**Background**

Laboratories that prepare samples on mobile platforms want a machine that moves vials between racks beside their staff, without a fence. The product is a six-axis collaborative robot arm on a pedestal, with a parallel gripper. The maker is a mid-sized machine builder with machining, fabrication, moulding and assembly. It buys through the usual regional trade: foundries, forges, plastics and rubber firms, electronics, drives, heat treatment and coating.

**Goals**

- Carry 5 kg, gripper included, at 850 mm from the base axis to the tool face.
- Repeat a position within ±0.05 mm. Turn every joint at 150°/s or more.
- Grip vials of 14 to 18 mm and boxes up to 70 mm wide with 140 N a finger, and keep hold if power fails.
- Set vials upright in a rack, and tip them to pour.
- Feel contact forces up to 40 N in any direction.
- When power fails at rest, hold the pose within 1° at each joint, yet give way to a hard push.
- Let a joint's electronics be changed without opening its gearing.

**Constraints**

- 4,000 a year, at a works cost below €7,000 with pedestal and gripper.
- The platform's deck has four M8 threads on a 132 mm circle. Cables apart, the product may cover a 170 mm circle there. With the pedestal, the shoulder axis lies at least 400 mm above the deck. The arm must also bolt straight to the deck.
- No more than 25 kg without the pedestal, so that it can be lifted on.
- Tool face to ISO 9409-1-50-4-M6.
- An existing control box gives 48 V and 570 W at most, a second, switched 48 V line at 1 A, a separate 24 V at 1.5 A, RS-485 and an emergency stop.
- Indoors, with dust and splashes: IP54. ISO 10218-1 applies.

# The design

## What the stretched arm asks of each joint

The shoulder sets the size. The payload alone gives 5 × 9.81 × 0.92 = 45 N m with the arm straight. With the arm's own weight, and the workpiece out at the fingertips, I estimate 118 N m, to be confirmed by weighing. I rate the three large joints at 125 N m for long and 150 N m at peak, which leaves 32 N m to accelerate a fully stretched arm.

The wrist carries the payload on a shorter lever. The finger pads can lie 0.31 m from the first wrist axis, and the gripper's own mass about 0.22 m. With 3.8 kg of workpiece and 1.2 kg of gripper that makes 9.81 × (3.8 × 0.31 + 1.2 × 0.22) = 14 N m, before the wrist's own weight.

## Choices that shape the arm

| Question | Taken | Weighed against it | What settles it |
|---|---|---|---|
| Links | side by side | forked elbow | a fork needs a second bearing arm; here the tubes pass 50 mm apart |
| Joint sizes | three large, three small | six large | motors and gears alone add 3 × 1.27 = 3.8 kg, which breaks the 25 kg limit |
| Reducer | strain wave, 101:1 | planetary | 3 arcmin of backlash is 0.74 mm at 850 mm |
| Link tubes | aluminium | carbon fibre with bonded ends | 118 N m bends the upper tube 0.08 mm at its end and lowers the tool by some 0.4 mm, which repeats, so carbon's price buys little |
| Gripper | hung from an angle bracket | straight on the tool face | with the tool axis level, wrist 3 alone tips a vial and wrist 2 alone turns it |

Upper arm and lower arm measure 425 and 392.2 mm between axes. With the last wrist offset of 99.7 mm the tool face gets to 917 mm, so the elbow is still bent at 850.

Side-by-side links have a price. Wrist 2 lies in the upper arm's plane and meets it when the elbow folds to about 160°. The bracket has one too: the pads' centres lie up to 307 mm from axis 4, against 277 mm straight on. Someone's arm could be crushed between wrist 2 and the upper arm, so 120 mm must be left there. The controller's safety limits stop the elbow at 140° either way: 392.2 × sin 40° less 58 for the upper arm and 65 for wrist 2 leaves 129 mm. This costs reach close to the base, as wrist 1's axis stays 281 mm from the shoulder's. Wrist 1 can still swing wrist 3 and the gripper toward the upper arm, so the controller must keep 120 mm there too.

## One stack for every joint

Each joint is a T-shaped housing. From output to lid it holds output flange, gear, motor, brake, motor encoder, board and output encoder, round a hollow shaft. The board lies on the lid's side, so the greased gear stays shut when it is changed.

| | Large | Small |
|---|---|---|
| Barrel, mm | 118 | 77 |
| Motor, N m rated | 1.7 | 0.3 |
| At the joint | 1.7 × 101 × 0.73 = 125 | 0.3 × 101 × 0.6 = 18; the gear bears 14 for long |
| Peak, N m | 150 | 28 |
| Cable bore, mm | 15 | 8.5 |

At 180°/s the motors turn at 3,030 rpm and make 317 × 0.125 = 40 V, which fits the 48 V supply. Crossed rollers between the gear's rings carry the output's tilting load. Each joint has one encoder on the motor and an absolute one on the output.

## Holding still, yet giving way

A friction brake's magnet would have to lift the whole pressing force, 225 N from a disc spring in a large joint. I separate the two tasks. A six-spoked steel star sits between bronze washers on the motor shaft, under that disc spring. A small catch rises between its spokes when a solenoid lets go, and the solenoid works against only 3 N.

A joint at rest moves at most 60° / 101 = 0.6° before a spoke meets the catch. I expect a large joint's star to slip at 1.32 to 2.6 N m, so the weakest holds 1.32 × 101 = 133 N m against 118. A torque gauge checks each one before its gear goes in. The solenoids have their own supply line, which the emergency stop also cuts.

## Joining links that nobody can reach from the end

Axial screws would lie behind the next joint. Five 114 mm connections and one of 92 mm therefore use two-piece V clamps, each closed by two screws from the side. A key pin sets the angle. In the slimmer wrist, eight radial M3 screws hold each rim, two of them closer together so that it fits one way only.

A rubber band covers each connection. At a turning seam it runs on a PTFE ring. Foam gaskets seal the lids.

## Gripper and contact sensing

A 1.8 N m gear motor drives two racks through a pinion of 6 mm pitch radius: 1.8 / 0.006 / 2 = 150 N each, about 140 N after drag. A lip seal on the motor's shaft keeps dust and splashes out of the body; I allow it 0.02 N m, which takes 0.02 / 0.006 / 2 = 1.7 N of those 10. The motor's brake keeps the grip. It would keep a caught finger too, so a knob on the bracket frees it by hand, without power. Pressed down 3.5 mm, the knob enters the rear end of the motor's rotor, and each turn clockwise, seen from above, opens the jaws by 2 × 2π × 6 / 50 = 1.5 mm. The other way presses harder on the finger, so an arrow must be engraved on the knob. The brake slips at 0.1 N m at most, which is 13 N at the knob's rim. A foam sleeve lifts the knob clear again and keeps it from turning by itself. The grip puts 140 × 0.096 = 13.4 N m of pitch on a ball carriage that bears 36.3. The jaws open 80 mm. A 120° vee in each fingertip centres vials, and rubber pads beside it take flat work.

Behind the tool face, a cross with four spokes of 5 × 7 mm carries eight shear bridges.

## Materials and processes at 4,000 arms a year

Six housings an arm, in three forms, make 24,000 a year. That pays for dies, and the cost aim rules out milling them from solid.

| Pieces | Material | Process | What it asks of the shape |
|---|---|---|---|
| Housings | aluminium A380 | die casting, turned | 1° draft, rooms open from three sides |
| Elbow bend | aluminium A356 | sand casting on a core | a mouth at each end for the core |
| Foot | aluminium 6061-T6 | forged, turned | an open cup |
| Pedestal, link tubes | aluminium 6061-T6 | extruded tube, turned | round sections |
| Clamp halves | steel 42CrMo4 | investment casting, turned | even walls |
| Lids | PC-ABS | injection moulding | 2.2 mm wall |
| Output flanges | aluminium 6061-T6 | turned, drilled | |
| Motor shafts | steel 42CrMo4 | turned, ground | hardened seal track |
| Brake stars; catches | steel C45; C10C | stamped; cold headed | flat blank; round body |
| Bracket, fingers | aluminium 6061-T6 | extruded, milled | constant section |
| Gripper body | aluminium 6063-T6 | extruded | screw bosses in the section |
| Jaws | aluminium 7075-T6 | milled | |

Reducers, motors, bearings, encoders, solenoids, ball guides and gripper motor are bought.

## Leads inside and out

Power and bus run from board to board through the hollow shafts and twist there, without slip rings. The gripper takes its 24 V and bus from the control box by two cables strapped outside the arm, which leaves the tool socket free. While they are on, the controller must bar whole turns of base and wrist.

## Building and repairing it

Each joint is built on the bench: rear bearing, stator, shaft, brake, gear, output, encoders and board. Foot, joints and tubes are then clamped together from the pedestal up, and the wrist is screwed on. Each lead is plugged before its clamp, rim or lid is shut, and a band goes over each connection before the next piece follows. Then come the lids. Bracket, gripper and outer cables come last.

To change a board, one takes off the lid, pulls the plugs, lifts off the cover plate and its spacers, and unclamps the output encoder ring.

## Verdict on the brief

The model that follows still lacks three things asked for in this text: wrist 1's larger gear, a brake that stops a falling joint within 1° and the arrow on the gripper's release knob. All three hold up the release.

| Target | Verdict |
|---|---|
| 850 mm reach | met: 917 mm |
| 5 kg payload | missed for long holds: with weight, wrist 1 sees about 16 N m far out, against 14 rated and 28 peak; there it bears a 3 kg workpiece for long. Wrist 1 needs the next larger gear, size 17, and its motor must be worked out afresh for that gear's friction; this costs a fourth housing form and some weight on the shoulder, which has only 125 − 118 = 7 N m to spare and must be reckoned again |
| ±0.05 mm | to be tested |
| 150°/s | met joint by joint: 180°/s. A large joint at 125 N m and 150°/s takes 125 × 2.62 / 0.73 = 448 W before the motor's own losses, so two cannot do so together |
| Vials, 70 mm boxes | met: 12 to 20 mm, 80 mm |
| 140 N, held without power | to be tested; drag is estimated. Should it pass 10 N, the motor's 2 N m peak gives 167 N before drag. The brake holds at least 0.05 × 50 = 2.5 N m against 1.8 |
| Upright and pouring | met by the joints, as wrist 3 turns 360° either way; the outer cables' slack at the wrist isn't shown and must be worked out for the full tip |
| 40 N contact | to be tested: straight thrust gives the spokes a shear strain of only about 16 microstrain; if noise hides it, the spokes must be thinner |
| Hold within 1°, give way | missed on paper with the weakest star: it holds 133 against 118 N m, but the stretched arm first falls through 0.6° of play and gains 118 × 0.0104 = 1.2 J. Even with the gear's friction, 133 / 0.73 − 118 = 64 N m stops it only after another 1.1°. The boards must short the motor's windings when power fails, or the star needs more spokes; the slip must then be reckoned again and tested. Pushed back against the gear's friction, the strongest star yields at about 2.6 × 101 / 0.73 = 360 N m, just under the 369 that the gear bears for a moment. An efficiency below 0.71 would overload it, so that must be measured and the torque gauge's upper limit set by it |
| Electronics without gearing | met: all that comes off lies on the lid's side, and the gear stays behind its shaft seal |
| Deck and shoulder | met: 149 mm circle, shoulder at 442.5 mm, same bolt circle under the foot |
| 25 kg | 21.8 kg estimated; to be weighed |
| Tool face | met: four M6 on a 50 mm circle, 63 mm spigot, 31.5 mm recess, 6 mm pin hole |
| 48 V, 570 W | met only if the controller limits joint power. The brake line carries 0.67 + 5 × 2 / 48 = 0.88 A of its 1 A, if the solenoids pull in one by one; the gripper motor's 25 W take 1.04 A of the 1.5 A at 24 V, before losses |
| IP54 | arm and gripper to be tested. The gripper's jaw slots are open, so a lip seal on the gear motor's shaft and sealing compound at both ends shut off its body. Racks, pinion and ball guides stay exposed: the first two are nickel-plated, the guides stainless, and all must be tested with dust and splashes |
| ISO 10218-1 | to be assessed |
| €7,000 | not costed, which must be done before release; shared joints, die-cast housings, aluminium tubes and no joint torque sensors serve it |

design.py (build123d, millimetres) builds the pieces and their assembly, and ends with product, the parts list, where each made piece names the folder of its shop programs. Part 1 of 4:

FILE: design.py
"""Six-axis collaborative arm, 5 kg and 850 mm, on a pedestal, with a parallel gripper on an angle bracket."""

import math
from collections import defaultdict, namedtuple
from functools import cache

from build123d import *


class Sizes:
    """A named set of sizes; it may start from another set."""

    def __init__(self, like=None, **sizes):
        vars(self).update(vars(like) if like else {}, **sizes)


# ---- Axes and pose
PEDESTAL_HEIGHT = 280
SHOULDER_HEIGHT = 162.5
UPPER_ARM, LOWER_ARM = 425, 392.2
UPPER_OFFSET, LOWER_OFFSET, WRIST_OFFSET = 138, 7, 133.3  # beside axis 1
WRIST_DROP, TOOL_REACH = 99.7, 99.6
POSE = {"base": -137, "shoulder": -16, "elbow": -108, "wrist 1": -124, "wrist 2": -130, "wrist 3": 0}
JOINT_RANGE, JOINT_SPEED, GEAR_RATIO = 360, 180, 101  # the controller keeps the arm off itself: the elbow would fold shut near 160 degrees, so it is stopped at 140, with room for someone's arm

# ---- Fits, on the radius, and shop allowances
LEAD_IN, EDGE = 0.5, 0.3
SLIP, PRESS, BEARING_FIT, LIP_GRIP = 0.025, 0.02, 0.005, 0.25
DRAFT, DIE_STOCK, SAND_STOCK = 1, 0.5, 2
PITCH = {2: 0.4, 3: 0.5, 4: 0.7, 5: 0.8, 6: 1, 8: 1.25}
CLEARANCE = {2: 2.4, 3: 3.4, 4: 4.5, 5: 5.5, 6: 6.6, 8: 8.5}
CAP_HEAD = {2: (3.8, 1.5), 3: (5.5, 2.5), 4: (7, 3), 5: (8.5, 4), 6: (10, 5), 8: (13, 6)}  # ISO 4762: head, key

# ---- V clamps under the wide bands
CLAMP_WIDTH, CLAMP_GAP, CLAMP_WEB, FOAM_SEAL = 12, 1.4, 3, 2
VEE_DEPTH, VEE_TIP, VEE_ANGLE = 2.5, 2.8, 15
SPIGOT_LENGTH, PILOT_DEPTH = 3.5, 3.8
KEY_PIN, KEY_PIN_LENGTH, KEY_PIN_PROUD = 3, 6, 2.3
NOTCH_WIDTH, NOTCH_DEPTH, NOTCH_CORNER = 3.1, 3.4, 1.3
LARGE_CLAMP = Sizes(name="Large", skin=57, band=57.8, outside=56, flange=45.5, pilot=41, bore=39, screw=5, screw_length=12, screw_at=51.3, seat=4)
MEDIUM_CLAMP = Sizes(name="Medium", skin=46, band=46.6, outside=45.2, flange=36, pilot=31.5, bore=29.5, screw=4, screw_length=10, screw_at=41, seat=3.5)  # M4 where the others have M5

# ---- Screwed rims under the narrow bands
RIM = Sizes(width=8, band=38.3, length=7.6, outside=37, pilot=34, bore=29.5, spigot=8.4, depth=8.8, screws=8, odd=15, screw_at=4, sunk=0.05, countersink=6.4)

# ---- Joint modules. Origin: where the joint's axis (z, toward the lid) crosses the port's (x). Round sizes are radii.
LARGE = Sizes(
    name="Large", clamp=LARGE_CLAMP, rated=125, peak=150, motor=(1.7, 3),
    radius=59, neck=58, out=65, port=61, face=71, blend=16, wall=3.5, mouth=56.2, ribs=range(45, 316, 30),  # housing
    seam=36, seam_slope=22, top=58.5, top_slope=9, far_round=11, near_round=4.5, lean=2.5, lid_pad=None, lid_screw=12, pillars=(45, 135, 225, 315),  # lid
    seat=-37, gear=55, flex_flange=3, outer_face=-55, ring=42.5, ring_face=-62, teeth=32, roller=5, rollers=36, seal=4,  # gear, size 25
    cam=(-60, -52), cam_hub=-48, cam_bore=14, shaft_seal=(16, 21), hard_skin=1,
    screw=4, gear_circle=51, gear_screws=12, gear_first=0, gear_screw=25, out_circle=38.5, out_screws=16, out_first=11.25, out_screw=12, out_grip=4.5,  # as SHG-25
    stator=42.5, shrink=0.055, stator_bore=26, core=(-30, -8), end_turn=4, slots=18, poles=16, rotor_bore=15,  # motor
    back=-3, bearing="6805", journal=12.5, bearing_outside=18.5, bearing_width=7, race=14.4, shaft_bore=10, hub_bore=12, tube=9, hub_end=-78,
    snap_ring=1.5, snap_groove=0.6, tube_bore=7.5, tube_bearing="F6703", tube_rings=(8.5, 11.5),
    star_at=10, star=27, star_root=21, friction=20, clutch_strip=0.6, clutch_free=1.55, clutch_room=1, clutch_force=225, magnet=(14, 19), pillar=47, lid_post=12,  # brake and encoders
    board=52, board_flat=45, lane=50, window=(26, -10, 26), leads=47, lead_angle=240, lead_notch=8, lead_slot=(34, 13, -7.5), lead_guard=0, wire=2.6, phase=2.2, plug_height=15,
    plugs={"port power": (0, 32.5, 0), "port bus": (0, 32.5, -12), "brake": (0, 28, 17), "shaft power": (180, 30, 0), "shaft bus": (180, 30, 13), "motor": (270, 47, -2)},
    power_pitch=5, motor_pitch=3.5, pin_hole=1.8, plug_peg=None, heat_ribs=((-7, -36), (3, -36), (13, -36)))
SMALL = Sizes(
    name="Small", clamp=None, rated=14, peak=28, motor=(0.3, 0.9),
    radius=38.5, neck=38, out=44, face=44.4, blend=13, wall=2.5, mouth=35.9, ribs=(67.5, 112.5, 180, 247.5, 292.5),  # housing
    seam=26.5, seam_slope=20, top=57, top_slope=4, far_round=12, near_round=10, lean=2, lid_pad=(14, 13), lid_screw=6, pillars=(60, 180, 300),  # lid
    seat=-21, gear=35, flex_flange=2.5, outer_face=-35, ring=25, ring_face=-41, teeth=18, roller=3, rollers=32, seal=3,  # gear, size 14
    cam=(-39, -33), cam_hub=-29, cam_bore=9, shaft_seal=(11, 14), hard_skin=0.5,
    screw=3, gear_circle=32, gear_screws=8, gear_first=22.5, gear_screw=20, out_circle=22, out_screws=8, out_first=0, out_screw=10, out_grip=5,  # as SHG-14
    stator=25, shrink=0.035, stator_bore=15, core=(-15, -1), end_turn=3, slots=12, poles=10, rotor_bore=10,  # motor
    back=3, bearing="6803", journal=8.5, bearing_outside=13, bearing_width=5, race=9.95, shaft_bore=6.5, hub_bore=8, tube=6, hub_end=-52.8,
    snap_ring=1, snap_groove=0.4, tube_bore=4.25, tube_bearing="F6700", tube_rings=(5, 7.5),
    star_at=14, star=20, star_root=15, friction=13.5, clutch_strip=0.3, clutch_free=0.9, clutch_room=0.6, clutch_force=50, magnet=(10, 14.5), pillar=28.5, lid_post=7,  # brake and encoders
    board=33, board_flat=28, lane=32, window=(16, -8, 22), leads=26, lead_angle=203, lead_notch=5, lead_slot=(23, 11, -5), lead_guard=1.5, wire=1.6, phase=1.2, plug_height=12,
    plugs={"port power": (0, 21.5, 0), "port bus": (0, 21.5, -10), "brake": (0, 19, 12), "shaft power": (240, 19, 0), "shaft bus": (240, 19, 10), "motor": (250, 28, 0)},
    power_pitch=2.5, motor_pitch=2.5, pin_hole=1.2, plug_peg=Sizes(hole=1.3, out=1.34), heat_ribs=())  # upright Nano-Fit, Molex 105309
SMALL.port = round(WRIST_DROP - SMALL.face - RIM.length, 1)
LONG_NECK = Sizes(SMALL, port=WRIST_OFFSET - LOWER_OFFSET - SMALL.out - RIM.width)  # wrist 2

CATCH_ANGLE, MOTOR_READER_ANGLE, OUTPUT_READER_ANGLE = 120, 300, 180
RIB, PILLAR, PILLAR_FACING, PORT_RIBS = 2, 3.3, 5, (30, 90, 150)
LID_WALL, LID_CROWN, LID_BEAD, LID_BEAD_HEIGHT, LID_POCKET = 2.2, 1.5, 1.2, 3.2, 4
GASKET, GASKET_SQUEEZED, GASKET_WIDTH = 2, 1.3, 3.2
LID_RIB = Sizes(count=6, first=30, width=1.2, depth=1.4, tab=4, play=0.3, draft=0.6)
WEAR_RING = Sizes(thickness=2, flange=0.8, land=1.5, relief=0.5, press=0.05)
BAND_SQUEEZE, BAND_STRETCH = 0.5, 0.014
PRELOAD_SPRING, PILOT_HEIGHT = 1.5, 1.2
TORQUE_CONSTANT = 0.125  # N m/A of both motors: 40 V at full speed
FRICTION_WASHER, STAR, STAR_SPOKES, SPOKE_TIP, SPOKE_ROOT, HUB, PULLER_STEP, MAGNET = 1, 2, 6, 4, 8, 6, 1.2, 2  # brake stack
READER, AIR_GAP, BOARD, BOARD_POST, PLATE = (7, 10, 2.5), 0.5, 1.6, 12, 1.5
OUTPUT_RING, OUTPUT_HUB = 2, 7
RING_CLAMP = Sizes(wall=4.4, slit=0.6, screw_at=4.8, seat=2, angle=70, setting=0.4)
TUBE_STEP, TUBE_BEARING, BEARING_FLANGE = 0.5, 4, 0.8
SNAP_PLAY, SNAP_LAND, STATOR_YOKE = 0.1, 1.8, 3.2
CARRIER = Sizes(wall=1.5, gap=0.5, seal=4)
HEAT_RIB = Sizes(width=5, length=13, under_board=2.5, pad=2)
CATCH = Sizes(body=4.5, length=8.5, hollow=2.75, hollow_depth=6, stem=2, stem_length=4, lift=2.5, gap=0.5, boss=8, bore_depth=9.2, vent=2)
SOLENOID = Sizes(radius=7, length=20, screw_at=4, pole=2.5, armature=3, armature_length=8, rod=1.25)
CATCH_SPRING = Sizes(wire=0.4, outside=5, coils=7, free=14.5)
SIGNAL_PLUG, SIGNAL_PITCH, BUS_WIRE, BRAKE_WIRE = 8, 2, 1.6, 0.8
FINE_PLUG, FINE_PITCH = 5.3, 1
GROMMET = Sizes(length=3, wall=0.6, flange=0.8, lip=0.7, grip=0.05)

# ---- Pedestal, foot, tubes and elbow bend
FOOT = Sizes(radius=74.5, skirt=15, cone=78, circle=66, floor=17, head_seat=11, pocket=7.5, pocket_angle=55, pin=8, pin_at=60, pin_depth=8, gland_height=24, gland_seat=68)
FOOT_ROOM = [(53, 0), (48, 72), (35, 77)]
PEDESTAL = Sizes(bore=54, pocket_width=26, pocket=(18, 88), pocket_floor=57, corner=5.5)
UPPER_TUBE = Sizes(radius=43, collar=6, flare=13)
LOWER_TUBE = Sizes(radius=37.5, collar=6, flare=9, inside=34)
BEND = Sizes(rise=UPPER_OFFSET - LOWER_OFFSET - LARGE.out - CLAMP_WIDTH, run=63, wall=4.5, end_wall=5.5, ledge=4)

# ---- Sensor flange. Origin: the tool face, z toward the wrist, x toward the socket
TOOL_FACE = Sizes(spigot=31.5, recess=15.75, recess_depth=6.2, circle=25, pin=6, proud=6.5, spot=(8, 0.4))  # ISO 9409-1-50-4-M6
SENSOR = Sizes(radius=37.5, chamfer=2.5, plate=15.5, cross=(17, 24), ledge=28, ledge_bore=23, room=31.5, cross_radius=32, ring=24, hub=14, spoke=5,
               hub_circle=10, ring_circle=27.75, pilot=4, seal_at=9.5, post_circle=26.5, board=30.5, board_flat=20, socket_at=38, flat=35.5, flat_width=12,
               window_corner=3.2, post=6, hub_pin=11.5, pigtail_at=(12, 0), pigtail_poles=11, gauge_plugs=((14, 14.5), (14, -14.5)))
TOOL_PLUG = Sizes(at=(6, -11.5), poles=4, width=11, header=(1.9, 10.4), length=19, height=5, latch=2.5, peg=1.7, pegs_at=7.18, loop=(-21, 12), loop_height=5.4)  # right-angle Nano-Fit
GAUGE = Sizes(at=18.9, length=3, width=4, thickness=0.3)
SENSOR_POSTS, SENSOR_HUB_SCREWS = (90, 180, 270), 6

# ---- Bracket and gripper. Origin: the tool face, y toward the wrist, z up
BRACKET = Sizes(disc=10, spigot=3, shelf=10, width=96, reach=86, head_seat=3.8)
RELEASE = Sizes(stem=2.5, groove=2.4, clip=(3.6, 0.6), end=-11.8, tip=-15, hexagon=2, socket=4, sleeve=8, sleeve_outside=6, knob=8, height=8)  # the grip's release by hand; heights from the shelf's top
GRIPPER = Sizes(width=94, depth=74, body=52, base=18, guide=11, guide_width=90, corner=4, wall=3, middle=-48, screws=(41.2, 30.5), pins=(41.2, 24), guide_pins=30, guide_screws=(20, 40), boss=4,
                flutes=(-33, -27, 27, 33), groove=(3, 0.8), land=3, land_width=44, land_foot=6, board_at=28, plugs_at=33, plugs_apart=15, sockets=(-7, -26), plug=14, track=20.5, stroke=40, opening=35)
POCKET = Sizes(base=(89, 11), guide=(87.4, 8.7), width=70.6, web=8, corner=2.6)  # length and depth in each piece
GEAR_MOTOR = Sizes(radius=18, length=46, pilot=10, seal=(8, 5), circle=14, shaft=3, shaft_length=24, flat=2.5, lead_at=35, pitch=2.5, torque=1.8, peak=2, speed=480)
PINION = Sizes(module=0.6, teeth=20, width=10, backlash=0.1, pressure=20)
RAIL = Sizes(length=86, width=12, height=8, groove=5.5, screws=(-37.5, -12.5, 12.5, 37.5), head=(6, 4.5), sunk=1)  # MGN12
CARRIAGE = Sizes(length=45.4, block=32.4, width=27, cap=26.5, face=13, height=10, screws=(20, 20), thread=3.5)  # MGN12H
RACK = Sizes(ends=(-12, 34), width=28, height=5.5)
JAW = Sizes(length=40, width=20, height=9, web=2, shoulder=7, tongue=(34, 8), middle=15.5, play=0.3, screw_at=2, pins=(7.2, 20.5), long_pin=12, finger_screws=(12.5, 28.5))
FINGER = Sizes(length=81, thickness=8, heel=6, tip=24, shoulder=16, taper=57, gusset=2, pad=3, pad_height=10, vee=16, vee_angle=120)
FINGER_PAD = (8, 3.5, 1)

# ---- Cables outside the arm
DRESS_CABLE, ROBOT_CABLE, STRAP_WALL = 5, 8.5, 1.5
ARM_CABLE_WAY = [(55, 135, 292), (118, 135, 225), (92, 130, 110), (25, 125, 40)]
DRESS_WAYS = [  # of each gripper cable: up from the deck, round a loop beside the elbow, round the wrist
    ([(45, 130, 40), (104, 90, 150), (132, 22, 285), (98, -32, 380), (20, -74, 464), (-16, -112, 522)],
     [(-38, -192, 643), (-41, -255, 671), (-35, -340, 689), (-24, -425, 698), (-4, -502, 703), (36, -528, 709), (85, -492, 705), (117, -405, 700), (142, -330, 694), (173, -291, 685), (198, -288, 690)],
     [(168, -355, 655), (148, -412, 640), (186, -472, 647), (262, -484, 615), (294, -510, 562), (296, -540, 530)]),
    ([(55, 130, 38), (110, 90, 148), (138, 22, 285), (103, -34, 384), (24, -77, 468), (-11, -114, 526)],
     [(-38, -262, 634), (-59, -328, 646), (-69, -440, 646), (-32, -488, 646), (39, -480, 661), (80, -385, 676), (114, -292, 687), (158, -271, 686), (194, -280, 686)],
     [(172, -355, 635), (143, -398, 621), (272, -480, 592), (320, -510, 548), (308, -540, 511)])]
TIE = Sizes(at=(69, -51, 418), along=(-2, -1, 2), across=(1, 0, 1), width=3.6, wall=1, head=4.5)  # round both cables, beside the base joint
M12_PLUG = Sizes(radius=7.5, length=45, mouth=4.1, depth=9, pin_circle=2.5, pin=0.5, key=0.8, keys={"A": (0,), "B": (-20, 20)})
COUPLING = Sizes(at=(169, -450, 622), along=(1, -1, 0), length=56, radius=6, nut=7.5, nut_length=10)  # in the lower cable, before wrist 2

UP, DOWN = Vector(0, 0, 1), Vector(0, 0, -1)
ON_BASE, FROM_TOP = (Align.CENTER, Align.CENTER, Align.MIN), (Align.CENTER, Align.CENTER, Align.MAX)


def sin(angle):
    return math.sin(math.radians(angle))


def cos(angle):
    return math.cos(math.radians(angle))


def tan(angle):
    return math.tan(math.radians(angle))


def polar(radius, angle, z=0):
    return Vector(radius * cos(angle), radius * sin(angle), z)


def spaced(count, first=0):
    return [first + 360 * k / count for k in range(count)]


def frame(origin, x, z):
    return Location(Plane(origin=origin, x_dir=x, z_dir=z))


for size in (LARGE, SMALL, LONG_NECK):  # the heights in a joint follow from its stack
    size.end = WEAR_RING.flange - size.out
    size.hub_at = size.star_at + STAR + FRICTION_WASHER + size.clutch_room
    size.magnet_at = size.star_at + STAR + FRICTION_WASHER + HUB
    size.board_at = size.magnet_at + MAGNET + AIR_GAP + READER[2]
    size.board_top = size.board_at + BOARD
    size.track_at = size.board_top + READER[2] + AIR_GAP
    size.plate_at = size.board_top + BOARD_POST
    size.guide_top = size.star_at - CATCH.gap
    size.catch = size.star + CATCH.gap + CATCH.stem
    size.front = size.ring_face - size.bearing_width
    size.tube_at = size.front - PRELOAD_SPRING - LEAD_IN
    size.tube_top = size.plate_at - BEARING_FLANGE + TUBE_BEARING + EDGE
    size.boss_end = size.back - size.snap_ring - SNAP_PLAY - SNAP_LAND
    size.clutch_bore = size.journal + 0.1
    size.reader = sum(size.magnet) / 2
    size.port_end = size.port + (CLAMP_WIDTH / 2 if size.clamp else RIM.length)
CATCH_SPRING.fitted = CATCH.bore_depth - CATCH.length + CATCH.hollow_depth
FOOT.height = SHOULDER_HEIGHT - LARGE.face
UPPER_TUBE.length = UPPER_ARM - 2 * LARGE.port_end
LOWER_TUBE.length = LOWER_ARM - BEND.run - CLAMP_WIDTH / 2 - SMALL.port_end


# ======== Sketches and holes that many pieces share

def chamfered(corners):
    """The points of an outline; a corner's third number is its chamfer."""
    points = []
    for before, here, after in zip(corners[-1:] + corners, corners, corners[1:] + corners[:1]):
        if len(here) == 2:
            points.append(here)
            continue
        for other in (before, after):
            share = here[2] / math.dist(here[:2], other[:2])
            points.append(tuple(a + (b - a) * share for a, b in zip(here[:2], other)))
    return points


def section(corners, plane=Plane.XZ):
    """A sketch through corners. Half sections, as (radius, height), lie on Plane.XZ to turn about z, on Plane.ZX about x."""
    with BuildSketch(plane) as drawn:
        Polygon(*chamfered(corners), align=None)
    return drawn.sketch


def ring(inside, outside, low, high, edge=None):
    return [(r, z, edge) if edge and r else (r, z) for r, z in ((inside, low), (outside, low), (outside, high), (inside, high))]


def turned(corners):
    with BuildPart() as piece:
        revolve(section(corners), Axis.Z)
    return piece.part


def level(z):
    return Plane.XY.offset(z)


# A hole: kind is "drilled", "reamed" or "tapped"; depth is that of its full size; head is a counterbore (across, deep).
Bore = namedtuple("Bore", "kind d depth at way through head countersink pitch", defaults=(False, None, 0, None))


def pitch_of(hole):
    return hole.pitch or PITCH[hole.d]


def drill_for(hole):
    """The drill under a hole, and how deep its full diameter goes."""
    if hole.kind == "tapped":
        return round(hole.d - pitch_of(hole) + 0.01, 1), hole.depth + (0 if hole.through else 3 * pitch_of(hole))
    if hole.kind == "reamed":
        return round(hole.d - (0.5 if hole.d > 13 else 0.2 if hole.d > 5 else 0.1), 1), hole.depth + (0 if hole.through else 0.8)
    return hole.d, hole.depth


def hole_section(hole):
    drill, deep = drill_for(hole)
    r, top = hole.d / 2, 1
    mouth = [(r, top)]
    if hole.head:
        mouth = [(hole.head[0] / 2, top), (hole.head[0] / 2, -hole.head[1]), (r, -hole.head[1])]
    if hole.countersink:
        mouth = [(hole.countersink / 2 + top, top), (r, r - hole.countersink / 2)]
    core = [(drill / 2, -hole.depth), (drill / 2, -deep)] if deep > hole.depth else []
    return [(0, top), *mouth, (r, -hole.depth), *core, (0, -deep - (0 if hole.through else 0.3 * drill))]


def drilled(holes):
    """The solids that a list of holes takes away."""
    return [Location(Plane(origin=h.at, z_dir=-Vector(h.way))) * turned(hole_section(h)) for h in holes]


def axial(kind, d, depth, radius, angles, z, way, **more):
    return [Bore(kind, d, depth, polar(radius, a, z), way, **more) for a in angles]


def vee_flange(c, z, way):
    """Corners of a clamp flange from its shoulder to its face at z; way is the side that the face looks to."""
    neck = c.flange - VEE_DEPTH
    return [(neck, z - way * CLAMP_WIDTH / 2), (neck, z - way * (VEE_TIP + VEE_DEPTH * tan(VEE_ANGLE))), (c.flange, z - way * VEE_TIP), (c.flange, z, EDGE)]


def vee_socket(c, z):
    return [*vee_flange(c, z, 1), (c.pilot, z, LEAD_IN), (c.pilot, z - PILOT_DEPTH)]


def vee_spigot(c, z, way):
    return [*vee_flange(c, z, way), (c.pilot - SLIP, z), (c.pilot - SLIP, z + way * SPIGOT_LENGTH, LEAD_IN)]


def rim_socket(z):
    return [(RIM.outside, z - RIM.length), (RIM.outside, z, EDGE), (RIM.pilot, z, EDGE), (RIM.pilot, z - RIM.depth)]


def moved(holes, place):
    plane = Plane(place)
    return [h._replace(at=plane.from_local_coords(h.at), way=plane.from_local_coords(h.way) - plane.origin) for h in holes]


def pin_seat(at, way):
    """The hole that a key pin is pressed into."""
    return Bore("reamed", KEY_PIN - 0.02, KEY_PIN_LENGTH - KEY_PIN_PROUD, Vector(at), way)


def pin_socket(at, way, through=0):
    """The hole that slips over a pin; through is the thickness of a wall that it passes."""
    return Bore("reamed", KEY_PIN + 0.03, through or KEY_PIN, Vector(at), way, bool(through))


def key_pin_hole(c, place):
    return moved([pin_seat((c.bore, 0, -PILOT_DEPTH), DOWN)], place)


RIM_ANGLES = [RIM.odd, *spaced(RIM.screws, 180 / RIM.screws)[1:-1], -RIM.odd]  # two screws stand closer, so that a rim fits one way only


def rim_holes(place):
    wall = RIM.outside - RIM.pilot + LEAD_IN
    return moved([Bore("drilled", CLEARANCE[3], wall, polar(RIM.outside, a, -RIM.screw_at), polar(-1, a), True, countersink=RIM.countersink) for a in RIM_ANGLES], place)


def spigot_threads(z, through):
    return [Bore("tapped", 3, 6, polar(RIM.pilot - SLIP, a, z), polar(-1, a), through) for a in RIM_ANGLES]


# ======== Joint housing and lid

def seam_plane(j, lift=0):
    return Plane((0, 0, j.seam), x_dir=(cos(j.seam_slope), 0, sin(j.seam_slope)), z_dir=(-sin(j.seam_slope), 0, cos(j.seam_slope))).offset(lift)


def port_frame(j):
    return frame((j.port_end, 0, 0), DOWN, (1, 0, 0))


def blend_sections(j, side, crotch):
    """Sections of the blend between barrel and neck: narrow in the crotch, fanning out on the flanks."""
    faces, sunk = [], 0.15
    for angle in (10.5 * k for k in range(-8, 9)):
        width = (crotch + 2 * j.blend * sin(angle) ** 2) * cos(angle) ** 0.7
        y, z = (j.neck - sunk) * sin(angle), (j.neck - sunk) * cos(angle)
        x = math.sqrt((j.radius - sunk) ** 2 - y * y)
        barrel, hollow, neck, root = (Vector(x + u, y, side * (z + v)) for u, v in ((0, width), (width / 10, width / 10), (width, 0), (-2, -2)))
        faces.append(Face(Wire([Edge.make_bezier(barrel, hollow, neck), Edge.make_line(neck, root), Edge.make_line(root, barrel)])))
    return faces


@cache
def housing_skin(j):
    """The outside of the casting, with stock on its two machined ends."""
    end = j.port_end + DIE_STOCK
    neck = [(j.neck, end)]
    if j.clamp:
        collar = j.clamp.flange + DIE_STOCK
        neck = [(j.neck, j.port + DIE_STOCK), (collar + 0.2, j.port + DIE_STOCK), (collar, end)]
    with BuildPart() as skin:
        with Locations((0, 0, j.end - DIE_STOCK)):
            Cylinder(j.radius, 3 * j.out, rotation=(0, 0, 180), align=ON_BASE)
        revolve(section([(0, 0), (j.neck, 0), *neck, (0, end)], Plane.ZX), Axis.X)
        loft(blend_sections(j, -1, min(j.port - j.radius, -j.end - j.neck) - 0.5))
        loft(blend_sections(j, 1, 1.5))
        split(bisect_by=seam_plane(j), keep=Keep.BOTTOM)
    return skin.part


def gear_bore(j):
    """Corners of the machined bore, from the mouth inward: wear ring, gear, stator, rear bearing."""
    mouth, wear, lip = j.radius - WEAR_RING.land, WEAR_RING.thickness - j.out, j.back + j.bearing_width
    return [(mouth, j.end, EDGE), (mouth, wear), (j.gear, wear, LEAD_IN), (j.gear, j.seat), (j.stator - j.shrink, j.seat, LEAD_IN), (j.stator - j.shrink, j.core[1]),
            (j.stator - 1, j.core[1]), (j.stator - 1, j.boss_end), (j.bearing_outside, j.boss_end, LEAD_IN), (j.bearing_outside, lip), (j.bearing_outside - 1.5, lip), (j.bearing_outside - 1.5, lip + 2)]


def snap_groove(j):
    """The snap ring in it and the lip behind the rear bearing hold the motor shaft both ways."""
    return ring(j.bearing_outside - 1, j.bearing_outside + j.snap_groove, j.boss_end + SNAP_LAND, j.back)


@cache
def gear_room(j):
    """What the die leaves open from the output end."""
    lip, boss, end = j.back + j.bearing_width, j.bearing_outside + j.wall, j.boss_end - DIE_STOCK

    def wall(radius, low, high):
        return [(radius - EDGE, low), (radius - EDGE - (high - low) * tan(DRAFT), high)]

    return turned([(0, j.end - DIE_STOCK), *wall(j.gear, j.end - DIE_STOCK, j.seat - DIE_STOCK), *wall(j.stator - 0.7, j.seat - DIE_STOCK, j.back), (boss, j.back), (boss - EDGE, end),
                   *wall(j.bearing_outside, end, lip - DIE_STOCK), *wall(j.bearing_outside - 1.5, lip - DIE_STOCK, lip + 2), (0, lip + 2)])


def inner_wall(j, z):
    return j.mouth - (j.seam + j.radius * tan(j.seam_slope) - z) * tan(DRAFT)


def lead_slot(j):
    """An opening in the shoulder of the motor cup, wide enough for the motor's plug."""
    inside, width, floor = j.lead_slot
    outside = j.stator + j.wall + 3
    with BuildPart() as slot:
        with BuildSketch(level(floor).rotated((0, 0, j.lead_angle))):
            with Locations(((inside + outside) / 2, 0)):
                RectangleRounded(outside - inside, width, 1.5)
        extrude(amount=j.back + j.wall + 1 - floor, taper=-DRAFT)
        add(gear_room(j), mode=Mode.SUBTRACT)
    return slot.part


@cache
def lid_room(j):
    """What the die leaves open from the lid end: the room round the motor cup, less ribs, screw bosses, pillars and the catch's boss."""
    floor, deck, lip, top = j.seat + j.wall, j.back + j.wall, j.back + j.bearing_width + 2, j.top + j.radius / 2
    cup, hub = j.stator + j.wall - 0.5, j.bearing_outside + j.wall
    span = j.radius - 1.2 - j.stator - 1
    with BuildPart() as room:
        with BuildSketch(Plane.XZ) as cut:
            Polygon((0, lip), (hub, lip), (hub + EDGE, deck), (cup, deck), (cup + (deck - floor) * tan(DRAFT), floor), (inner_wall(j, floor), floor), (inner_wall(j, top), top), (0, top), align=None)
            fillet([v for v in cut.vertices() if v.X > 1 and v.Y < lip - 0.1], 1.5)
        revolve(axis=Axis.Z)
        for width, height, angles in ((RIB, deck - 2, j.ribs), (2 * j.screw, j.seat + 2 * j.screw, spaced(j.gear_screws, j.gear_first))):
            with BuildSketch(level(height)):
                with Locations(*(Rot(Z=a) * Pos(j.stator + 1 + span / 2, 0) for a in angles)):
                    Rectangle(span, width)
            extrude(amount=floor - height - 1, taper=-DRAFT, mode=Mode.SUBTRACT)
        posts = [(a, j.pillar, PILLAR, floor - 1, j.board_at + DIE_STOCK) for a in j.pillars] + [(CATCH_ANGLE, j.catch, CATCH.boss, floor - 1, j.guide_top)]
        for angle, out, radius, root, tip in posts:
            with Locations(Rot(Z=angle) * Pos(out, 0, root) * Rot(Z=90)):
                Cone(radius + (tip - root) * tan(DRAFT), radius, tip - root, align=ON_BASE, mode=Mode.SUBTRACT)
        with Locations(polar(j.catch, CATCH_ANGLE, j.guide_top)):
            Cone(CATCH.body - 2 * DIE_STOCK, CATCH.body - DIE_STOCK, CATCH.bore_depth - DIE_STOCK, align=FROM_TOP)
        for at in j.heat_ribs:  # each reaches up to the two transistors of a bridge leg
            with BuildSketch(level(j.board_at - HEAT_RIB.under_board)), Locations(at):
                RectangleRounded(HEAT_RIB.width, HEAT_RIB.length, 2)
            extrude(amount=j.back + 1 + HEAT_RIB.under_board - j.board_at, taper=-DRAFT, mode=Mode.SUBTRACT)
        if j.lead_guard:  # a wall between the brake star and the motor's leads
            with BuildSketch(level(j.hub_at + 1).rotated((0, 0, j.lead_angle))), Locations((j.star + 1 + j.lead_guard / 2, 0)):
                Rectangle(j.lead_guard, j.lead_slot[1] + 2)
            extrude(amount=deck - 2 - j.hub_at, taper=-DRAFT, mode=Mode.SUBTRACT)
        add(lead_slot(j))
    return room.part


@cache
def port_room(j):
    """What the die leaves open from the port: ribbed pockets down to the barrel, and the cable window through it."""
    end, c = j.port_end + DIE_STOCK, j.clamp
    bore, lean = (c.bore if c else RIM.pilot - EDGE), end * tan(DRAFT)
    width, low, high = j.window
    with BuildPart() as window:
        with BuildSketch(Plane.YZ.offset(j.stator)):
            with Locations((0, (low + high) / 2)):
                RectangleRounded(width, high - low, 6)
        extrude(amount=end - j.stator, taper=-DRAFT)
        revolve(section([(0, j.seat), (inner_wall(j, j.seat), j.seat), (inner_wall(j, j.top), j.top), (0, j.top)], Plane.YZ), Axis.Z, mode=Mode.SUBTRACT)
    with BuildPart() as room:
        revolve(section([(0, 0), (bore - lean, 0), (bore, end), (0, end)], Plane.ZX), Axis.X)
        if c:
            inside, outside, face = c.flange + 1, j.neck - 2.5, j.port + DIE_STOCK
            revolve(section([(inside + lean, 0), (outside - lean, 0), (outside, face), (inside, face)], Plane.ZX), Axis.X)
            with Locations(Plane.YZ.offset(j.port_end - PILOT_DEPTH + DIE_STOCK) * Pos(0, -c.bore)):
                Cone(KEY_PIN + 1, KEY_PIN + 0.6, 8, align=FROM_TOP, mode=Mode.SUBTRACT)
        for angle in PORT_RIBS:
            with BuildSketch(Plane.YZ.offset(j.radius + 1)):
                Rectangle(RIB, 2 * j.radius, rotation=angle)
            extrude(amount=-j.radius, taper=-DRAFT, mode=Mode.SUBTRACT)
        Cylinder(j.radius - EDGE, 3 * j.radius, rotation=(0, 0, 180), mode=Mode.SUBTRACT)
        add(window.part)
    return room.part


def pillar_stock(j):
    """Metal for the pillars, which rise past the low side of the seam."""
    return turned(ring(0, j.mouth - 1.5, 0, j.board_at + DIE_STOCK))


def port_outline(j):
    """Corners of the machined port, from its shoulder round to the floor of its pilot."""
    return vee_socket(j.clamp, j.port_end) if j.clamp else rim_socket(j.port_end)


def catch_bore(j):
    """Reamed, with a flat floor for the spring."""
    mouth, reamed, drill = CATCH.body + EDGE, -CATCH.length - 0.1, CATCH.body - 0.1
    corners = [(0, 1), (mouth, 1), (mouth, 0), (CATCH.body, -EDGE), (CATCH.body, reamed), (drill, reamed), (drill, -CATCH.bore_depth), (0, -CATCH.bore_depth)]
    return Pos(polar(j.catch, CATCH_ANGLE, j.guide_top)) * turned(corners)


def housing_holes(j):
    return [*axial("tapped", j.screw, 2.4 * j.screw, j.gear_circle, spaced(j.gear_screws, j.gear_first), j.seat, UP),
            *axial("tapped", 3, 6, j.pillar, j.pillars, j.board_at, DOWN),
            *axial("drilled", CATCH.vent, j.guide_top - CATCH.bore_depth - j.back, j.catch, [CATCH_ANGLE], j.guide_top - CATCH.bore_depth, DOWN, through=True),
            *(key_pin_hole(j.clamp, port_frame(j)) if j.clamp else rim_holes(port_frame(j)))]


@cache
def make_housing(j):
    bore, port, past = gear_bore(j), port_outline(j), j.radius + 2
    with BuildPart() as housing:
        add(housing_skin(j))
        add(pillar_stock(j))
        for room in (gear_room, lid_room, port_room):
            add(room(j), mode=Mode.SUBTRACT)
        revolve(section([(0, j.end - 2), (past, j.end - 2), (past, j.end), *bore, (0, bore[-1][1])]), Axis.Z, mode=Mode.SUBTRACT)
        revolve(section([(past, j.port_end + 2), (past, j.port), *port, (0, port[-1][1]), (0, j.port_end + 2)], Plane.ZX), Axis.X, mode=Mode.SUBTRACT)
        revolve(section(snap_groove(j)), Axis.Z, mode=Mode.SUBTRACT)
        with Locations(*(polar(j.pillar, a, j.board_at) for a in j.pillars)):  # faced to 0.05 from the turned end, so the motor encoder's gap strays 0.3 at worst
            Cylinder(PILLAR_FACING, 2 * DIE_STOCK, align=ON_BASE, mode=Mode.SUBTRACT)
        add(catch_bore(j), mode=Mode.SUBTRACT)
        add(drilled(housing_holes(j)), mode=Mode.SUBTRACT)
    return housing.part


def lid_section(far, near):
    """The sloping section of a lid between two points (x, z) of its side view; from above it is a circle."""
    far, near = Vector(far[0], 0, far[1]), Vector(near[0], 0, near[1])
    run = near - far
    return Face(Wire([Edge.make_ellipse(run.length / 2, run.X / 2, Plane((far + near) / 2, x_dir=run, z_dir=(-run.Z, 0, run.X)))]))


def lid_seat(j, x, lift=0):
    return x, j.seam + GASKET_SQUEEZED / cos(j.seam_slope) + x * tan(j.seam_slope) + lift


@cache
def lid_form(j, inset):
    """The lid's wall, rounded edge and crown, inset from the outside."""
    rim, slope, rows = j.radius + EDGE, tan(j.top_slope), []
    for angle in (10, 25, 40, 55, 70, 85):
        far = -rim + j.lean + j.far_round - (j.far_round - inset) * cos(angle)
        near = rim - EDGE - j.near_round + (j.near_round - inset) * cos(angle)
        rows.append([(x, j.top + x * slope - r + (r - inset) * sin(angle)) for x, r in ((far, j.far_round), (near, j.near_round))])
    middle = [(a + b) / 2 for a, b in zip(*rows[-1])]
    crown = [[(middle[0] + (x - middle[0]) * f, middle[1] + (z - middle[1]) * f + LID_CROWN * (1 - f * f)) for x, z in rows[-1]] for f in (1, 0.7, 0.4, 0.1)]
    with BuildPart() as form:
        for sections in ([[lid_seat(j, inset - rim, -1), lid_seat(j, rim - inset, -1)], rows[0]], rows, crown):
            loft([lid_section(*row) for row in sections])
    return form.part


def lid_screws(j):
    """Angle of each lid screw, the height on which its boss stands, and the height of its head."""
    plate, screws = j.plate_at + PLATE, []
    for angle in j.pillars:
        if j.clamp and cos(angle) < 0:  # the low side of a large lid stands on the cover plate itself
            screws.append((angle, plate, j.plate_at + j.lid_screw - 4.5))
        else:
            screws.append((angle, plate + j.lid_post, plate + j.lid_post + max(j.lid_screw - 4.5, 2)))
    return screws


def lid_scoop(j, angle, z, radius):
    with BuildSketch(level(z)) as scoop:
        with Locations(Rot(Z=angle) * Pos(j.pillar + 10, 0)):
            SlotCenterToCenter(20, 2 * radius)
    return scoop.sketch


@cache
def lid_outside(j):
    bead = j.radius + LID_BEAD
    with BuildPart() as outside:
        add(lid_form(j, 0))
        loft([lid_section(lid_seat(j, -r, z), lid_seat(j, r, z)) for r, z in ((bead, -0.5), (bead - 0.1, LID_BEAD_HEIGHT - 0.8), (bead - 2.6, LID_BEAD_HEIGHT + 0.4))], ruled=True)
        if j.lid_pad:  # a raised field on the tall side of the skirt
            (width, height), foot = j.lid_pad, lid_seat(j, -j.radius)[1] + 2
            arc = math.degrees(width / j.radius)
            pad = [(j.radius - 1.5, foot), (j.radius + 0.7, foot), (j.radius - 0.4, foot + height), (j.radius - 2.5, foot + height)]
            revolve(section(pad, Plane.XZ.rotated((0, 0, 180 - arc / 2))), Axis.Z, arc)
        split(bisect_by=seam_plane(j, GASKET_SQUEEZED), keep=Keep.TOP)
        for angle, stand, head in lid_screws(j):
            extrude(lid_scoop(j, angle, head, LID_POCKET), amount=16, taper=-6, mode=Mode.SUBTRACT)
            with Locations(polar(j.pillar, angle, stand)):
                Cone(CLEARANCE[3] / 2, CLEARANCE[3] / 2 + (head - stand) * tan(DRAFT), head - stand, align=ON_BASE, mode=Mode.SUBTRACT)
    return outside.part


@cache
def lid_ribs(j):
    """Ribs down the lid's wall end in tabs, which centre the gasket as it is stuck on, and then the lid in the housing's mouth."""
    r, top = LID_RIB, j.top + j.radius / 4
    with BuildPart() as ribs:
        for angle in spaced(r.count, r.first):
            seat = lid_seat(j, j.mouth * cos(angle))[1]
            tip, faces = seat - r.tab, []
            pilot = inner_wall(j, tip) - r.play
            for z, outside in ((tip, pilot - LEAD_IN), (tip + 1, pilot), (seat + 1, pilot), (seat + 3, j.radius), (top, j.radius)):
                lean = (z - tip) * tan(r.draft)
                inside, half = pilot - r.depth - lean, r.width / 2 + lean
                faces.append(section(ring(inside, outside + lean, -half, half), level(z).rotated((0, 0, angle))).face())
            loft(faces, ruled=True)
    return ribs.part


@cache
def lid_inside(j):
    with BuildPart() as inside:
        add(lid_form(j, LID_WALL))
        add(lid_ribs(j), mode=Mode.SUBTRACT)
        for angle, stand, head in lid_screws(j):
            extrude(lid_scoop(j, angle, head - 2, LID_POCKET + 1.6), amount=18, taper=-6, mode=Mode.SUBTRACT)
            with Locations(polar(j.pillar, angle, stand)):
                Cone(PILLAR + 0.2, PILLAR + 0.4, head - stand, align=ON_BASE, mode=Mode.SUBTRACT)
    return inside.part


def make_lid(j):
    with BuildPart() as lid:
        add(lid_outside(j))
        add(lid_inside(j), mode=Mode.SUBTRACT)
        split(lid_ribs(j), seam_plane(j, GASKET_SQUEEZED), Keep.BOTTOM, mode=Mode.ADD)
    return lid.part


def make_gasket(j):
    """Closed-cell foam, self-adhesive on the lid's side."""
    outside, stretch = j.radius + LEAD_IN, 1 / cos(j.seam_slope)
    with BuildPart() as gasket:
        with BuildSketch():
            Ellipse(outside * stretch, outside)
            Ellipse((outside - GASKET_WIDTH) * stretch, outside - GASKET_WIDTH, mode=Mode.SUBTRACT)
        extrude(amount=GASKET)
    return gasket.part


# ======== Made parts inside a joint, most of the turned ones at their height in the module

def wear_ring_section(j):
    """Its flange covers the housing's end; the rubber band runs on it and presses it home. Over a clamp it is relieved."""
    w, low = WEAR_RING, -j.out
    inside, spigot = j.gear - 3 if j.clamp else j.gear + 0.2, j.radius - w.land + w.press
    under = [(inside, low + w.relief), (j.clamp.outside - w.relief, low + w.relief), (j.clamp.outside, low)] if j.clamp else [(inside, low)]
    return [(inside, low + w.thickness), *under, (j.radius, low), (j.radius, j.end), (spigot, j.end), (spigot, low + w.thickness)]


def make_wear_ring(j):
    return turned(wear_ring_section(j))


def shaft_seats(j):
    """The ground seats: radius, from, to."""
    journal = j.journal + BEARING_FIT
    return [(journal, j.front, j.ring_face), (j.cam_bore + PRESS, j.ring_face, j.cam_hub), (j.shaft_seal[0], j.cam_hub, j.core[0]), (j.rotor_bore + PRESS, j.core[0], j.core[1] + 1.5),
            (journal, j.back, j.back + j.bearing_width + LEAD_IN), (j.hub_bore + PRESS, j.hub_at, j.hub_at + HUB)]


def shaft_section(j):
    """Hollow motor shaft: front journal, cam seat, seal track (55 HRC), rotor seat, rear journal, clutch seat, hub seat."""
    journal, cam, collar, rotor, _, hub = (seat[0] for seat in shaft_seats(j))
    top, clutch = j.hub_at + HUB, j.journal - 0.05
    return [(j.shaft_bore, j.front, EDGE), (journal, j.front, LEAD_IN), (journal, j.ring_face), (cam, j.ring_face, 0.2), (cam, j.cam_hub), (collar, j.cam_hub, 1),
            (collar, j.core[0], 0.2), (rotor, j.core[0]), (rotor, j.core[1] + 1), (j.race - 0.4, j.core[1] + 3), (j.race - 0.4, j.back), (journal, j.back),
            (journal, j.back + j.bearing_width), (clutch, j.back + j.bearing_width + LEAD_IN), (clutch, j.hub_at), (hub, j.hub_at), (hub, top, EDGE), (j.shaft_bore, top, EDGE)]


def make_shaft(j):
    return turned(shaft_section(j))


def seal_carrier_section(j):
    """A rim that is pressed into the stator's bore as far as the core, a web under the windings, and a cup for the shaft seal."""
    rim, seat, web, wall = j.stator - j.shrink + 2 * PRESS, j.shaft_seal[1], j.seat + CARRIER.gap, CARRIER.wall
    floor = web + wall - CARRIER.seal - EDGE
    return [(seat - wall, floor - wall), (seat + wall, floor - wall, EDGE), (seat + wall, web), (rim, web, EDGE), (rim, j.core[0], LEAD_IN), (rim - wall, j.core[0], EDGE),
            (rim - wall, web + wall), (seat, web + wall, EDGE), (seat, floor), (seat - wall, floor)]


def make_seal_carrier(j):
    """Its seal shuts the greased gear off from motor and brake; the front bearing, a sealed one, shuts the way through the hollow shaft."""
    return turned(seal_carrier_section(j))


def output_flange_section(j):
    pilot, seat = j.ring_face + PILOT_HEIGHT, j.front - PRELOAD_SPRING
    if j.clamp:
        rim = [(j.clamp.flange - VEE_DEPTH, j.ring_face, EDGE), *vee_spigot(j.clamp, -j.face, -1)[1:], (j.tube + 3, -j.face - SPIGOT_LENGTH), (j.tube + 3, j.hub_end, LEAD_IN)]
    else:
        rim = [(j.gear - 0.2, j.ring_face, EDGE), (j.gear - 0.2, -j.face), (RIM.pilot - SLIP, -j.face), (RIM.pilot - SLIP, j.hub_end, LEAD_IN)]
    return [(j.tube - TUBE_STEP, j.tube_at, EDGE), (j.race + 0.6, j.tube_at), (j.race + 0.6, seat), (j.bearing_outside + BEARING_FIT, seat), (j.bearing_outside + BEARING_FIT, pilot, LEAD_IN),
            (j.teeth - SLIP, pilot, EDGE), (j.teeth - SLIP, j.ring_face), *rim, (j.tube - TUBE_STEP, j.hub_end, EDGE)]


def output_angles(j):
    return spaced(j.out_screws, j.out_first)


def output_flange_holes(j):
    back = -j.face - SPIGOT_LENGTH if j.clamp else j.hub_end
    head = (CAP_HEAD[j.screw][0] + 0.5, j.ring_face - j.out_grip - back)
    screws = axial("drilled", CLEARANCE[j.screw], j.ring_face - back, j.out_circle, output_angles(j), back, UP, through=True, head=head)
    return screws + ([] if j.clamp else spigot_threads(-j.face - RIM.screw_at, False))


def output_notch(j):
    with BuildSketch(level(-j.face - SPIGOT_LENGTH)) as notch:
        with Locations((j.clamp.bore + 2.5, 0)):
            SlotCenterToCenter(6, NOTCH_WIDTH)
    return notch.sketch


def make_output_flange(j):
    with BuildPart() as flange:
        revolve(section(output_flange_section(j)), Axis.Z)
        add(drilled(output_flange_holes(j)), mode=Mode.SUBTRACT)
        if j.clamp:
            extrude(output_notch(j), amount=KEY_PIN_PROUD, mode=Mode.SUBTRACT)
    return flange.part


def cable_tube_section(j):
    """Pressed into the output flange; at the top it carries the output encoder ring, and next to that runs in a ball bearing."""
    foot, seat, journal, step = j.tube - TUBE_STEP + PRESS, j.tube - TUBE_STEP - BEARING_FIT, j.tube_rings[0] - BEARING_FIT, j.track_at + OUTPUT_HUB
    neck, shoulder = [(seat, step), (journal, step + TUBE_STEP)] if journal < seat else [], j.track_at - RING_CLAMP.setting
    return [(j.tube_bore, j.hub_end, EDGE), (foot, j.hub_end, EDGE), (foot, j.tube_at), (j.tube, j.tube_at), (j.tube, shoulder), (seat, shoulder), *neck,
            (journal, j.tube_top, EDGE), (j.tube_bore, j.tube_top, 0.2)]


def make_cable_tube(j):
    return turned(cable_tube_section(j))


def clutch_collar_section(j):
    low, top = j.back + j.bearing_width, j.star_at - FRICTION_WASHER
    return [(j.journal + SLIP, low, EDGE), (j.race, low), (j.race, top - 1.5), (j.friction, top - 1.5), (j.friction, top, EDGE), (j.journal + SLIP, top, EDGE)]


def make_clutch_collar(j):
    return turned(clutch_collar_section(j))


def make_friction_washer(j):
    return turned(ring(j.clutch_bore, j.friction, 0, FRICTION_WASHER))


def star_corners(j):
    corners = []
    for angle in spaced(STAR_SPOKES, CATCH_ANGLE + 180 / STAR_SPOKES):
        for radius, width in ((j.star_root, -SPOKE_ROOT), (j.star, -SPOKE_TIP), (j.star, SPOKE_TIP), (j.star_root, SPOKE_ROOT)):
            corners.append(tuple(polar(radius, angle + math.degrees(math.asin(width / 2 / radius))))[:2])
    return corners


def make_brake_star(j):
    with BuildPart() as star:
        with BuildSketch() as blank:
            Polygon(*star_corners(j), align=None)
            fillet(blank.vertices(), STAR / 2)
            Circle(j.clutch_bore, mode=Mode.SUBTRACT)
        extrude(amount=STAR)
    return star.part


def encoder_hub_section(j):
    """Its underside is stepped for a puller's claws."""
    top, seat, step = j.magnet_at + MAGNET, j.magnet[0] - SLIP, j.hub_at + PULLER_STEP
    return [(j.hub_bore, j.hub_at, EDGE), (seat + 1, j.hub_at, EDGE), (seat + 1, step), (j.magnet[1], step, EDGE), (j.magnet[1], j.magnet_at, EDGE), (seat, j.magnet_at), (seat, top, EDGE), (j.hub_bore, top, EDGE)]


def make_encoder_hub(j):
    return turned(encoder_hub_section(j))


def plug_place(j, name):
    angle, out, across = j.plugs[name]
    return Rot(Z=angle) * Pos(out, across, j.board_top)


def make_joint_board(j):
    with BuildPart() as board:
        with BuildSketch():
            Circle(j.board)
            split(bisect_by=Plane.YZ.offset(j.board_flat), keep=Keep.BOTTOM)
            Circle(j.tube + 1, mode=Mode.SUBTRACT)
            for places, radius in (([polar(j.pillar, a) for a in j.pillars], 1.6), ([polar(j.catch, CATCH_ANGLE)], SOLENOID.radius + 0.5)):
                with Locations(*places):
                    Circle(radius, mode=Mode.SUBTRACT)
            with Locations(Rot(Z=j.lead_angle) * Pos(j.board, 0)):  # open to the edge for the motor's leads
                SlotCenterToCenter(2 * (j.board - j.leads), j.lead_notch, mode=Mode.SUBTRACT)
            for name, poles, pitch in (("port power", 2, j.power_pitch), ("shaft power", 2, j.power_pitch), ("motor", 3, j.motor_pitch)):
                with Locations(Pos(Z=-j.board_top) * plug_place(j, name)), GridLocations(0, pitch, 1, poles):
                    Circle(j.pin_hole / 2, mode=Mode.SUBTRACT)
                if j.plug_peg:  # the socket's polarising peg stands between its first two poles, on the latch's side
                    with Locations(Pos(Z=-j.board_top) * plug_place(j, name) * Pos(j.plug_peg.out, (1 - poles / 2) * pitch)):
                        Circle(j.plug_peg.hole / 2, mode=Mode.SUBTRACT)
        extrude(amount=BOARD)
    return board.part


def solenoid_screws(j):
    return [polar(j.catch, CATCH_ANGLE) + polar(side * SOLENOID.screw_at, CATCH_ANGLE + 90) for side in (-1, 1)]


def cover_plate_corners(j):
    """It reaches every pillar, covers the solenoid and is cut back where the plugs stand."""
    end, waist, half, corners = j.pillar + 4.5, j.pillar / 2, 4.5, []
    for a, b in zip(j.pillars, [*j.pillars[1:], j.pillars[0] + 360]):
        corners += [polar(end, a) + polar(side * half, a + 90) for side in (-1, 1)]
        if (a + b) / 2 % 360 in (plug[0] for plug in j.plugs.values()):
            corners += [polar(waist, a + 0.27 * (b - a)), polar(waist, b - 0.27 * (b - a))]
        elif (a + b) / 2 == CATCH_ANGLE:
            corners += [polar(end, CATCH_ANGLE + side * 18) for side in (-1, 1)]
    return [tuple(p)[:2] for p in corners]


def cover_plate_holes(j):
    """The first is the seat of the tube bearing; the plate centres itself on the tube before it is screwed down."""
    return [(Vector(), 2 * j.tube_rings[1] - 0.015), *((polar(j.pillar, a), CLEARANCE[3]) for a in j.pillars), *((p, CLEARANCE[2]) for p in solenoid_screws(j))]


def make_cover_plate(j):
    with BuildPart() as plate:
        with BuildSketch() as blank:
            Polygon(*cover_plate_corners(j), align=None)
            fillet(blank.vertices(), 2 * PLATE)
            for at, d in cover_plate_holes(j):
                with Locations(at):
                    Circle(d / 2, mode=Mode.SUBTRACT)
        extrude(amount=PLATE)
    return plate.part


def catch_section(stock=0):
    c, body, hollow = CATCH, CATCH.body - SLIP + stock, CATCH.hollow_depth - CATCH.length
    return [(0, hollow), (c.hollow, hollow, 0.2), (c.hollow, -c.length), (body, -c.length, EDGE + stock), (body, 0), (c.stem, 0, EDGE), (c.stem, c.stem_length, EDGE), (0, c.stem_length)]

def make_brake_catch():
    """Its body runs in the housing and rises between the star's spokes; the solenoid's plunger only pushes on its stem."""
    return turned(catch_section())


def make_catch_spring():
    return turned(ring(CATCH_SPRING.outside / 2 - CATCH_SPRING.wire, CATCH_SPRING.outside / 2, 0, CATCH_SPRING.fitted))


# ======== Clamps and bands

def clamp_groove(c):
    """Corners of a clamp's inside, from one face to the other; only the two flanks bear."""
    half, bore, floor = CLAMP_WIDTH / 2 - 0.3, c.flange - VEE_DEPTH + 0.5, c.flange + 0.4
    side = [(bore, half), (bore, VEE_TIP + (c.flange - bore) * tan(VEE_ANGLE)), (floor, VEE_TIP + (c.flange - floor) * tan(VEE_ANGLE))]
    return side + [(r, -z) for r, z in side[::-1]]


def clamp_pocket(c):
    """The room for a clamp screw's head, open to the outside."""
    with BuildPart() as pocket:
        with BuildSketch(Plane((c.screw_at + 5, c.seat, 0), x_dir=(1, 0, 0), z_dir=(0, 1, 0))):
            SlotCenterToCenter(10, CAP_HEAD[c.screw][0] + 0.2)
        extrude(amount=1.5 * c.outside)
    return pocket.part


def clamp_coring(c, side):
    """A curved pocket in a side face keeps the walls of the casting even."""
    with BuildPart() as coring:
        with BuildSketch(Plane.XZ.rotated((0, 0, 40))):
            inside, outside, floor, face = c.flange + 3.4, c.outside - 2.8, side * CLAMP_WEB / 2, side * CLAMP_WIDTH / 2
            Polygon((inside, floor), (outside, floor), (outside + EDGE, face), (inside - EDGE, face), align=None)
        revolve(axis=Axis.Z, revolution_arc=120)
        with Locations(*(Location(Plane(polar((inside + outside) / 2, a, floor), z_dir=UP * side)) for a in (40, 160))):
            Cone((outside - inside) / 2 + 0.05, (outside - inside) / 2 + 0.05 + EDGE, abs(face - floor), align=ON_BASE)
    return coring.part


def clamp_holes(c):
    return [Bore("drilled", CLEARANCE[c.screw], c.seat, Vector(c.screw_at, CLAMP_GAP / 2, 0), Vector(0, 1, 0), True),
            Bore("tapped", c.screw, c.screw_length - c.seat + 1, Vector(-c.screw_at, CLAMP_GAP / 2, 0), Vector(0, 1, 0))]


def clamp_back(c):
    half = clamp_groove(c)[0][1]
    return [(c.outside - half * tan(1.5), -half), (c.outside, 0), (c.outside - half * tan(1.5), half)]


def make_clamp_half(c):
    with BuildPart() as half:
        revolve(section(clamp_groove(c) + clamp_back(c)), Axis.Z)
        split(bisect_by=Plane.ZX.offset(CLAMP_GAP / 2), keep=Keep.TOP)
        add([clamp_pocket(c), clamp_coring(c, 1), clamp_coring(c, -1)], mode=Mode.SUBTRACT)
        add(drilled(clamp_holes(c)), mode=Mode.SUBTRACT)
    return half.part


def flat_ring_section(c):
    """The rubber band over a clamp, or over a screwed rim. It is moulded small and stretched on, and is wider than its room, so both its edges press."""
    return ring(round((1 - BAND_STRETCH) * c.outside, 1), c.band, 0, (RIM.width if c is RIM else CLAMP_WIDTH) + BAND_SQUEEZE)


def make_flat_ring(c):
    return turned(flat_ring_section(c))


# ======== Pedestal, foot, tubes and elbow bend

BOLT_ANGLES = spaced(4, 45)


def pedestal_section():
    return ring(PEDESTAL.bore, FOOT.radius, 0, PEDESTAL_HEIGHT, LEAD_IN)


def pedestal_pocket(angle):
    low, high = PEDESTAL.pocket
    with BuildSketch(Plane(polar(PEDESTAL.pocket_floor, angle, (low + high) / 2), x_dir=UP, z_dir=polar(1, angle))) as pocket:
        RectangleRounded(high - low, PEDESTAL.pocket_width, PEDESTAL.corner)
    return pocket.sketch


def pedestal_holes():
    return [*axial("drilled", CLEARANCE[8], PEDESTAL.pocket[0], FOOT.circle, BOLT_ANGLES, 0, UP, through=True),
            *axial("tapped", 8, 17, FOOT.circle, BOLT_ANGLES, PEDESTAL_HEIGHT, DOWN),
            *axial("reamed", FOOT.pin - 0.02, FOOT.pin_depth + 1, FOOT.pin_at, (0, 180), PEDESTAL_HEIGHT, DOWN)]


def make_pedestal():
    with BuildPart() as pedestal:
        revolve(section(pedestal_section()), Axis.Z)
        for angle in BOLT_ANGLES:
            extrude(pedestal_pocket(angle), amount=FOOT.radius, mode=Mode.SUBTRACT)
        add(drilled(pedestal_holes()), mode=Mode.SUBTRACT)
    return pedestal.part


def foot_section():
    c = LARGE_CLAMP
    return [(*FOOT_ROOM[0], LEAD_IN), (FOOT.radius, 0, LEAD_IN), (FOOT.radius, FOOT.skirt), (c.skin, FOOT.cone), (c.skin, FOOT.height - CLAMP_WIDTH / 2, EDGE),
            *vee_socket(c, FOOT.height), (FOOT_ROOM[-1][0], FOOT.height - PILOT_DEPTH, EDGE), *FOOT_ROOM[:0:-1]]


def foot_pocket(angle):
    """A vee, rounded about the bolt, that opens to the outside."""
    apex, side = FOOT.circle - FOOT.pocket / sin(FOOT.pocket_angle), 45
    with BuildSketch(level(FOOT.floor).rotated((0, 0, angle))) as pocket:
        Polygon((apex, 0), *((apex + side * cos(FOOT.pocket_angle), way * side * sin(FOOT.pocket_angle)) for way in (-1, 1)), align=None)
        fillet(pocket.vertices().sort_by(Axis.X)[0], FOOT.pocket)
    return pocket.sketch


def foot_slot():
    with BuildSketch() as slot:
        with Locations((-FOOT.pin_at, 0)):
            SlotCenterToCenter(2, FOOT.pin + 0.04)
    return slot.sketch


def foot_holes():
    """The arm's mounting face: four M8 on a 132 circle and two 8 mm pins. The cable gland has an M16 x 1.5 thread."""
    sunk = FOOT.radius - FOOT.gland_seat
    return [*axial("drilled", CLEARANCE[8], FOOT.floor, FOOT.circle, BOLT_ANGLES, FOOT.floor, DOWN, through=True, head=(13.5, FOOT.floor - FOOT.head_seat)),
            *axial("reamed", FOOT.pin + 0.02, FOOT.pin_depth, FOOT.pin_at, [0], 0, UP), *key_pin_hole(LARGE_CLAMP, Pos(Z=FOOT.height)),
            Bore("tapped", 16, sunk + 18, Vector(0, FOOT.radius, FOOT.gland_height), Vector(0, -1, 0), True, (24, sunk), pitch=1.5)]


def make_foot():
    with BuildPart() as foot:
        revolve(section(foot_section()), Axis.Z)
        for angle in BOLT_ANGLES:
            extrude(foot_pocket(angle), amount=FOOT.height, mode=Mode.SUBTRACT)
        extrude(foot_slot(), amount=FOOT.pin_depth, mode=Mode.SUBTRACT)
        add(drilled(foot_holes()), mode=Mode.SUBTRACT)
    return foot.part
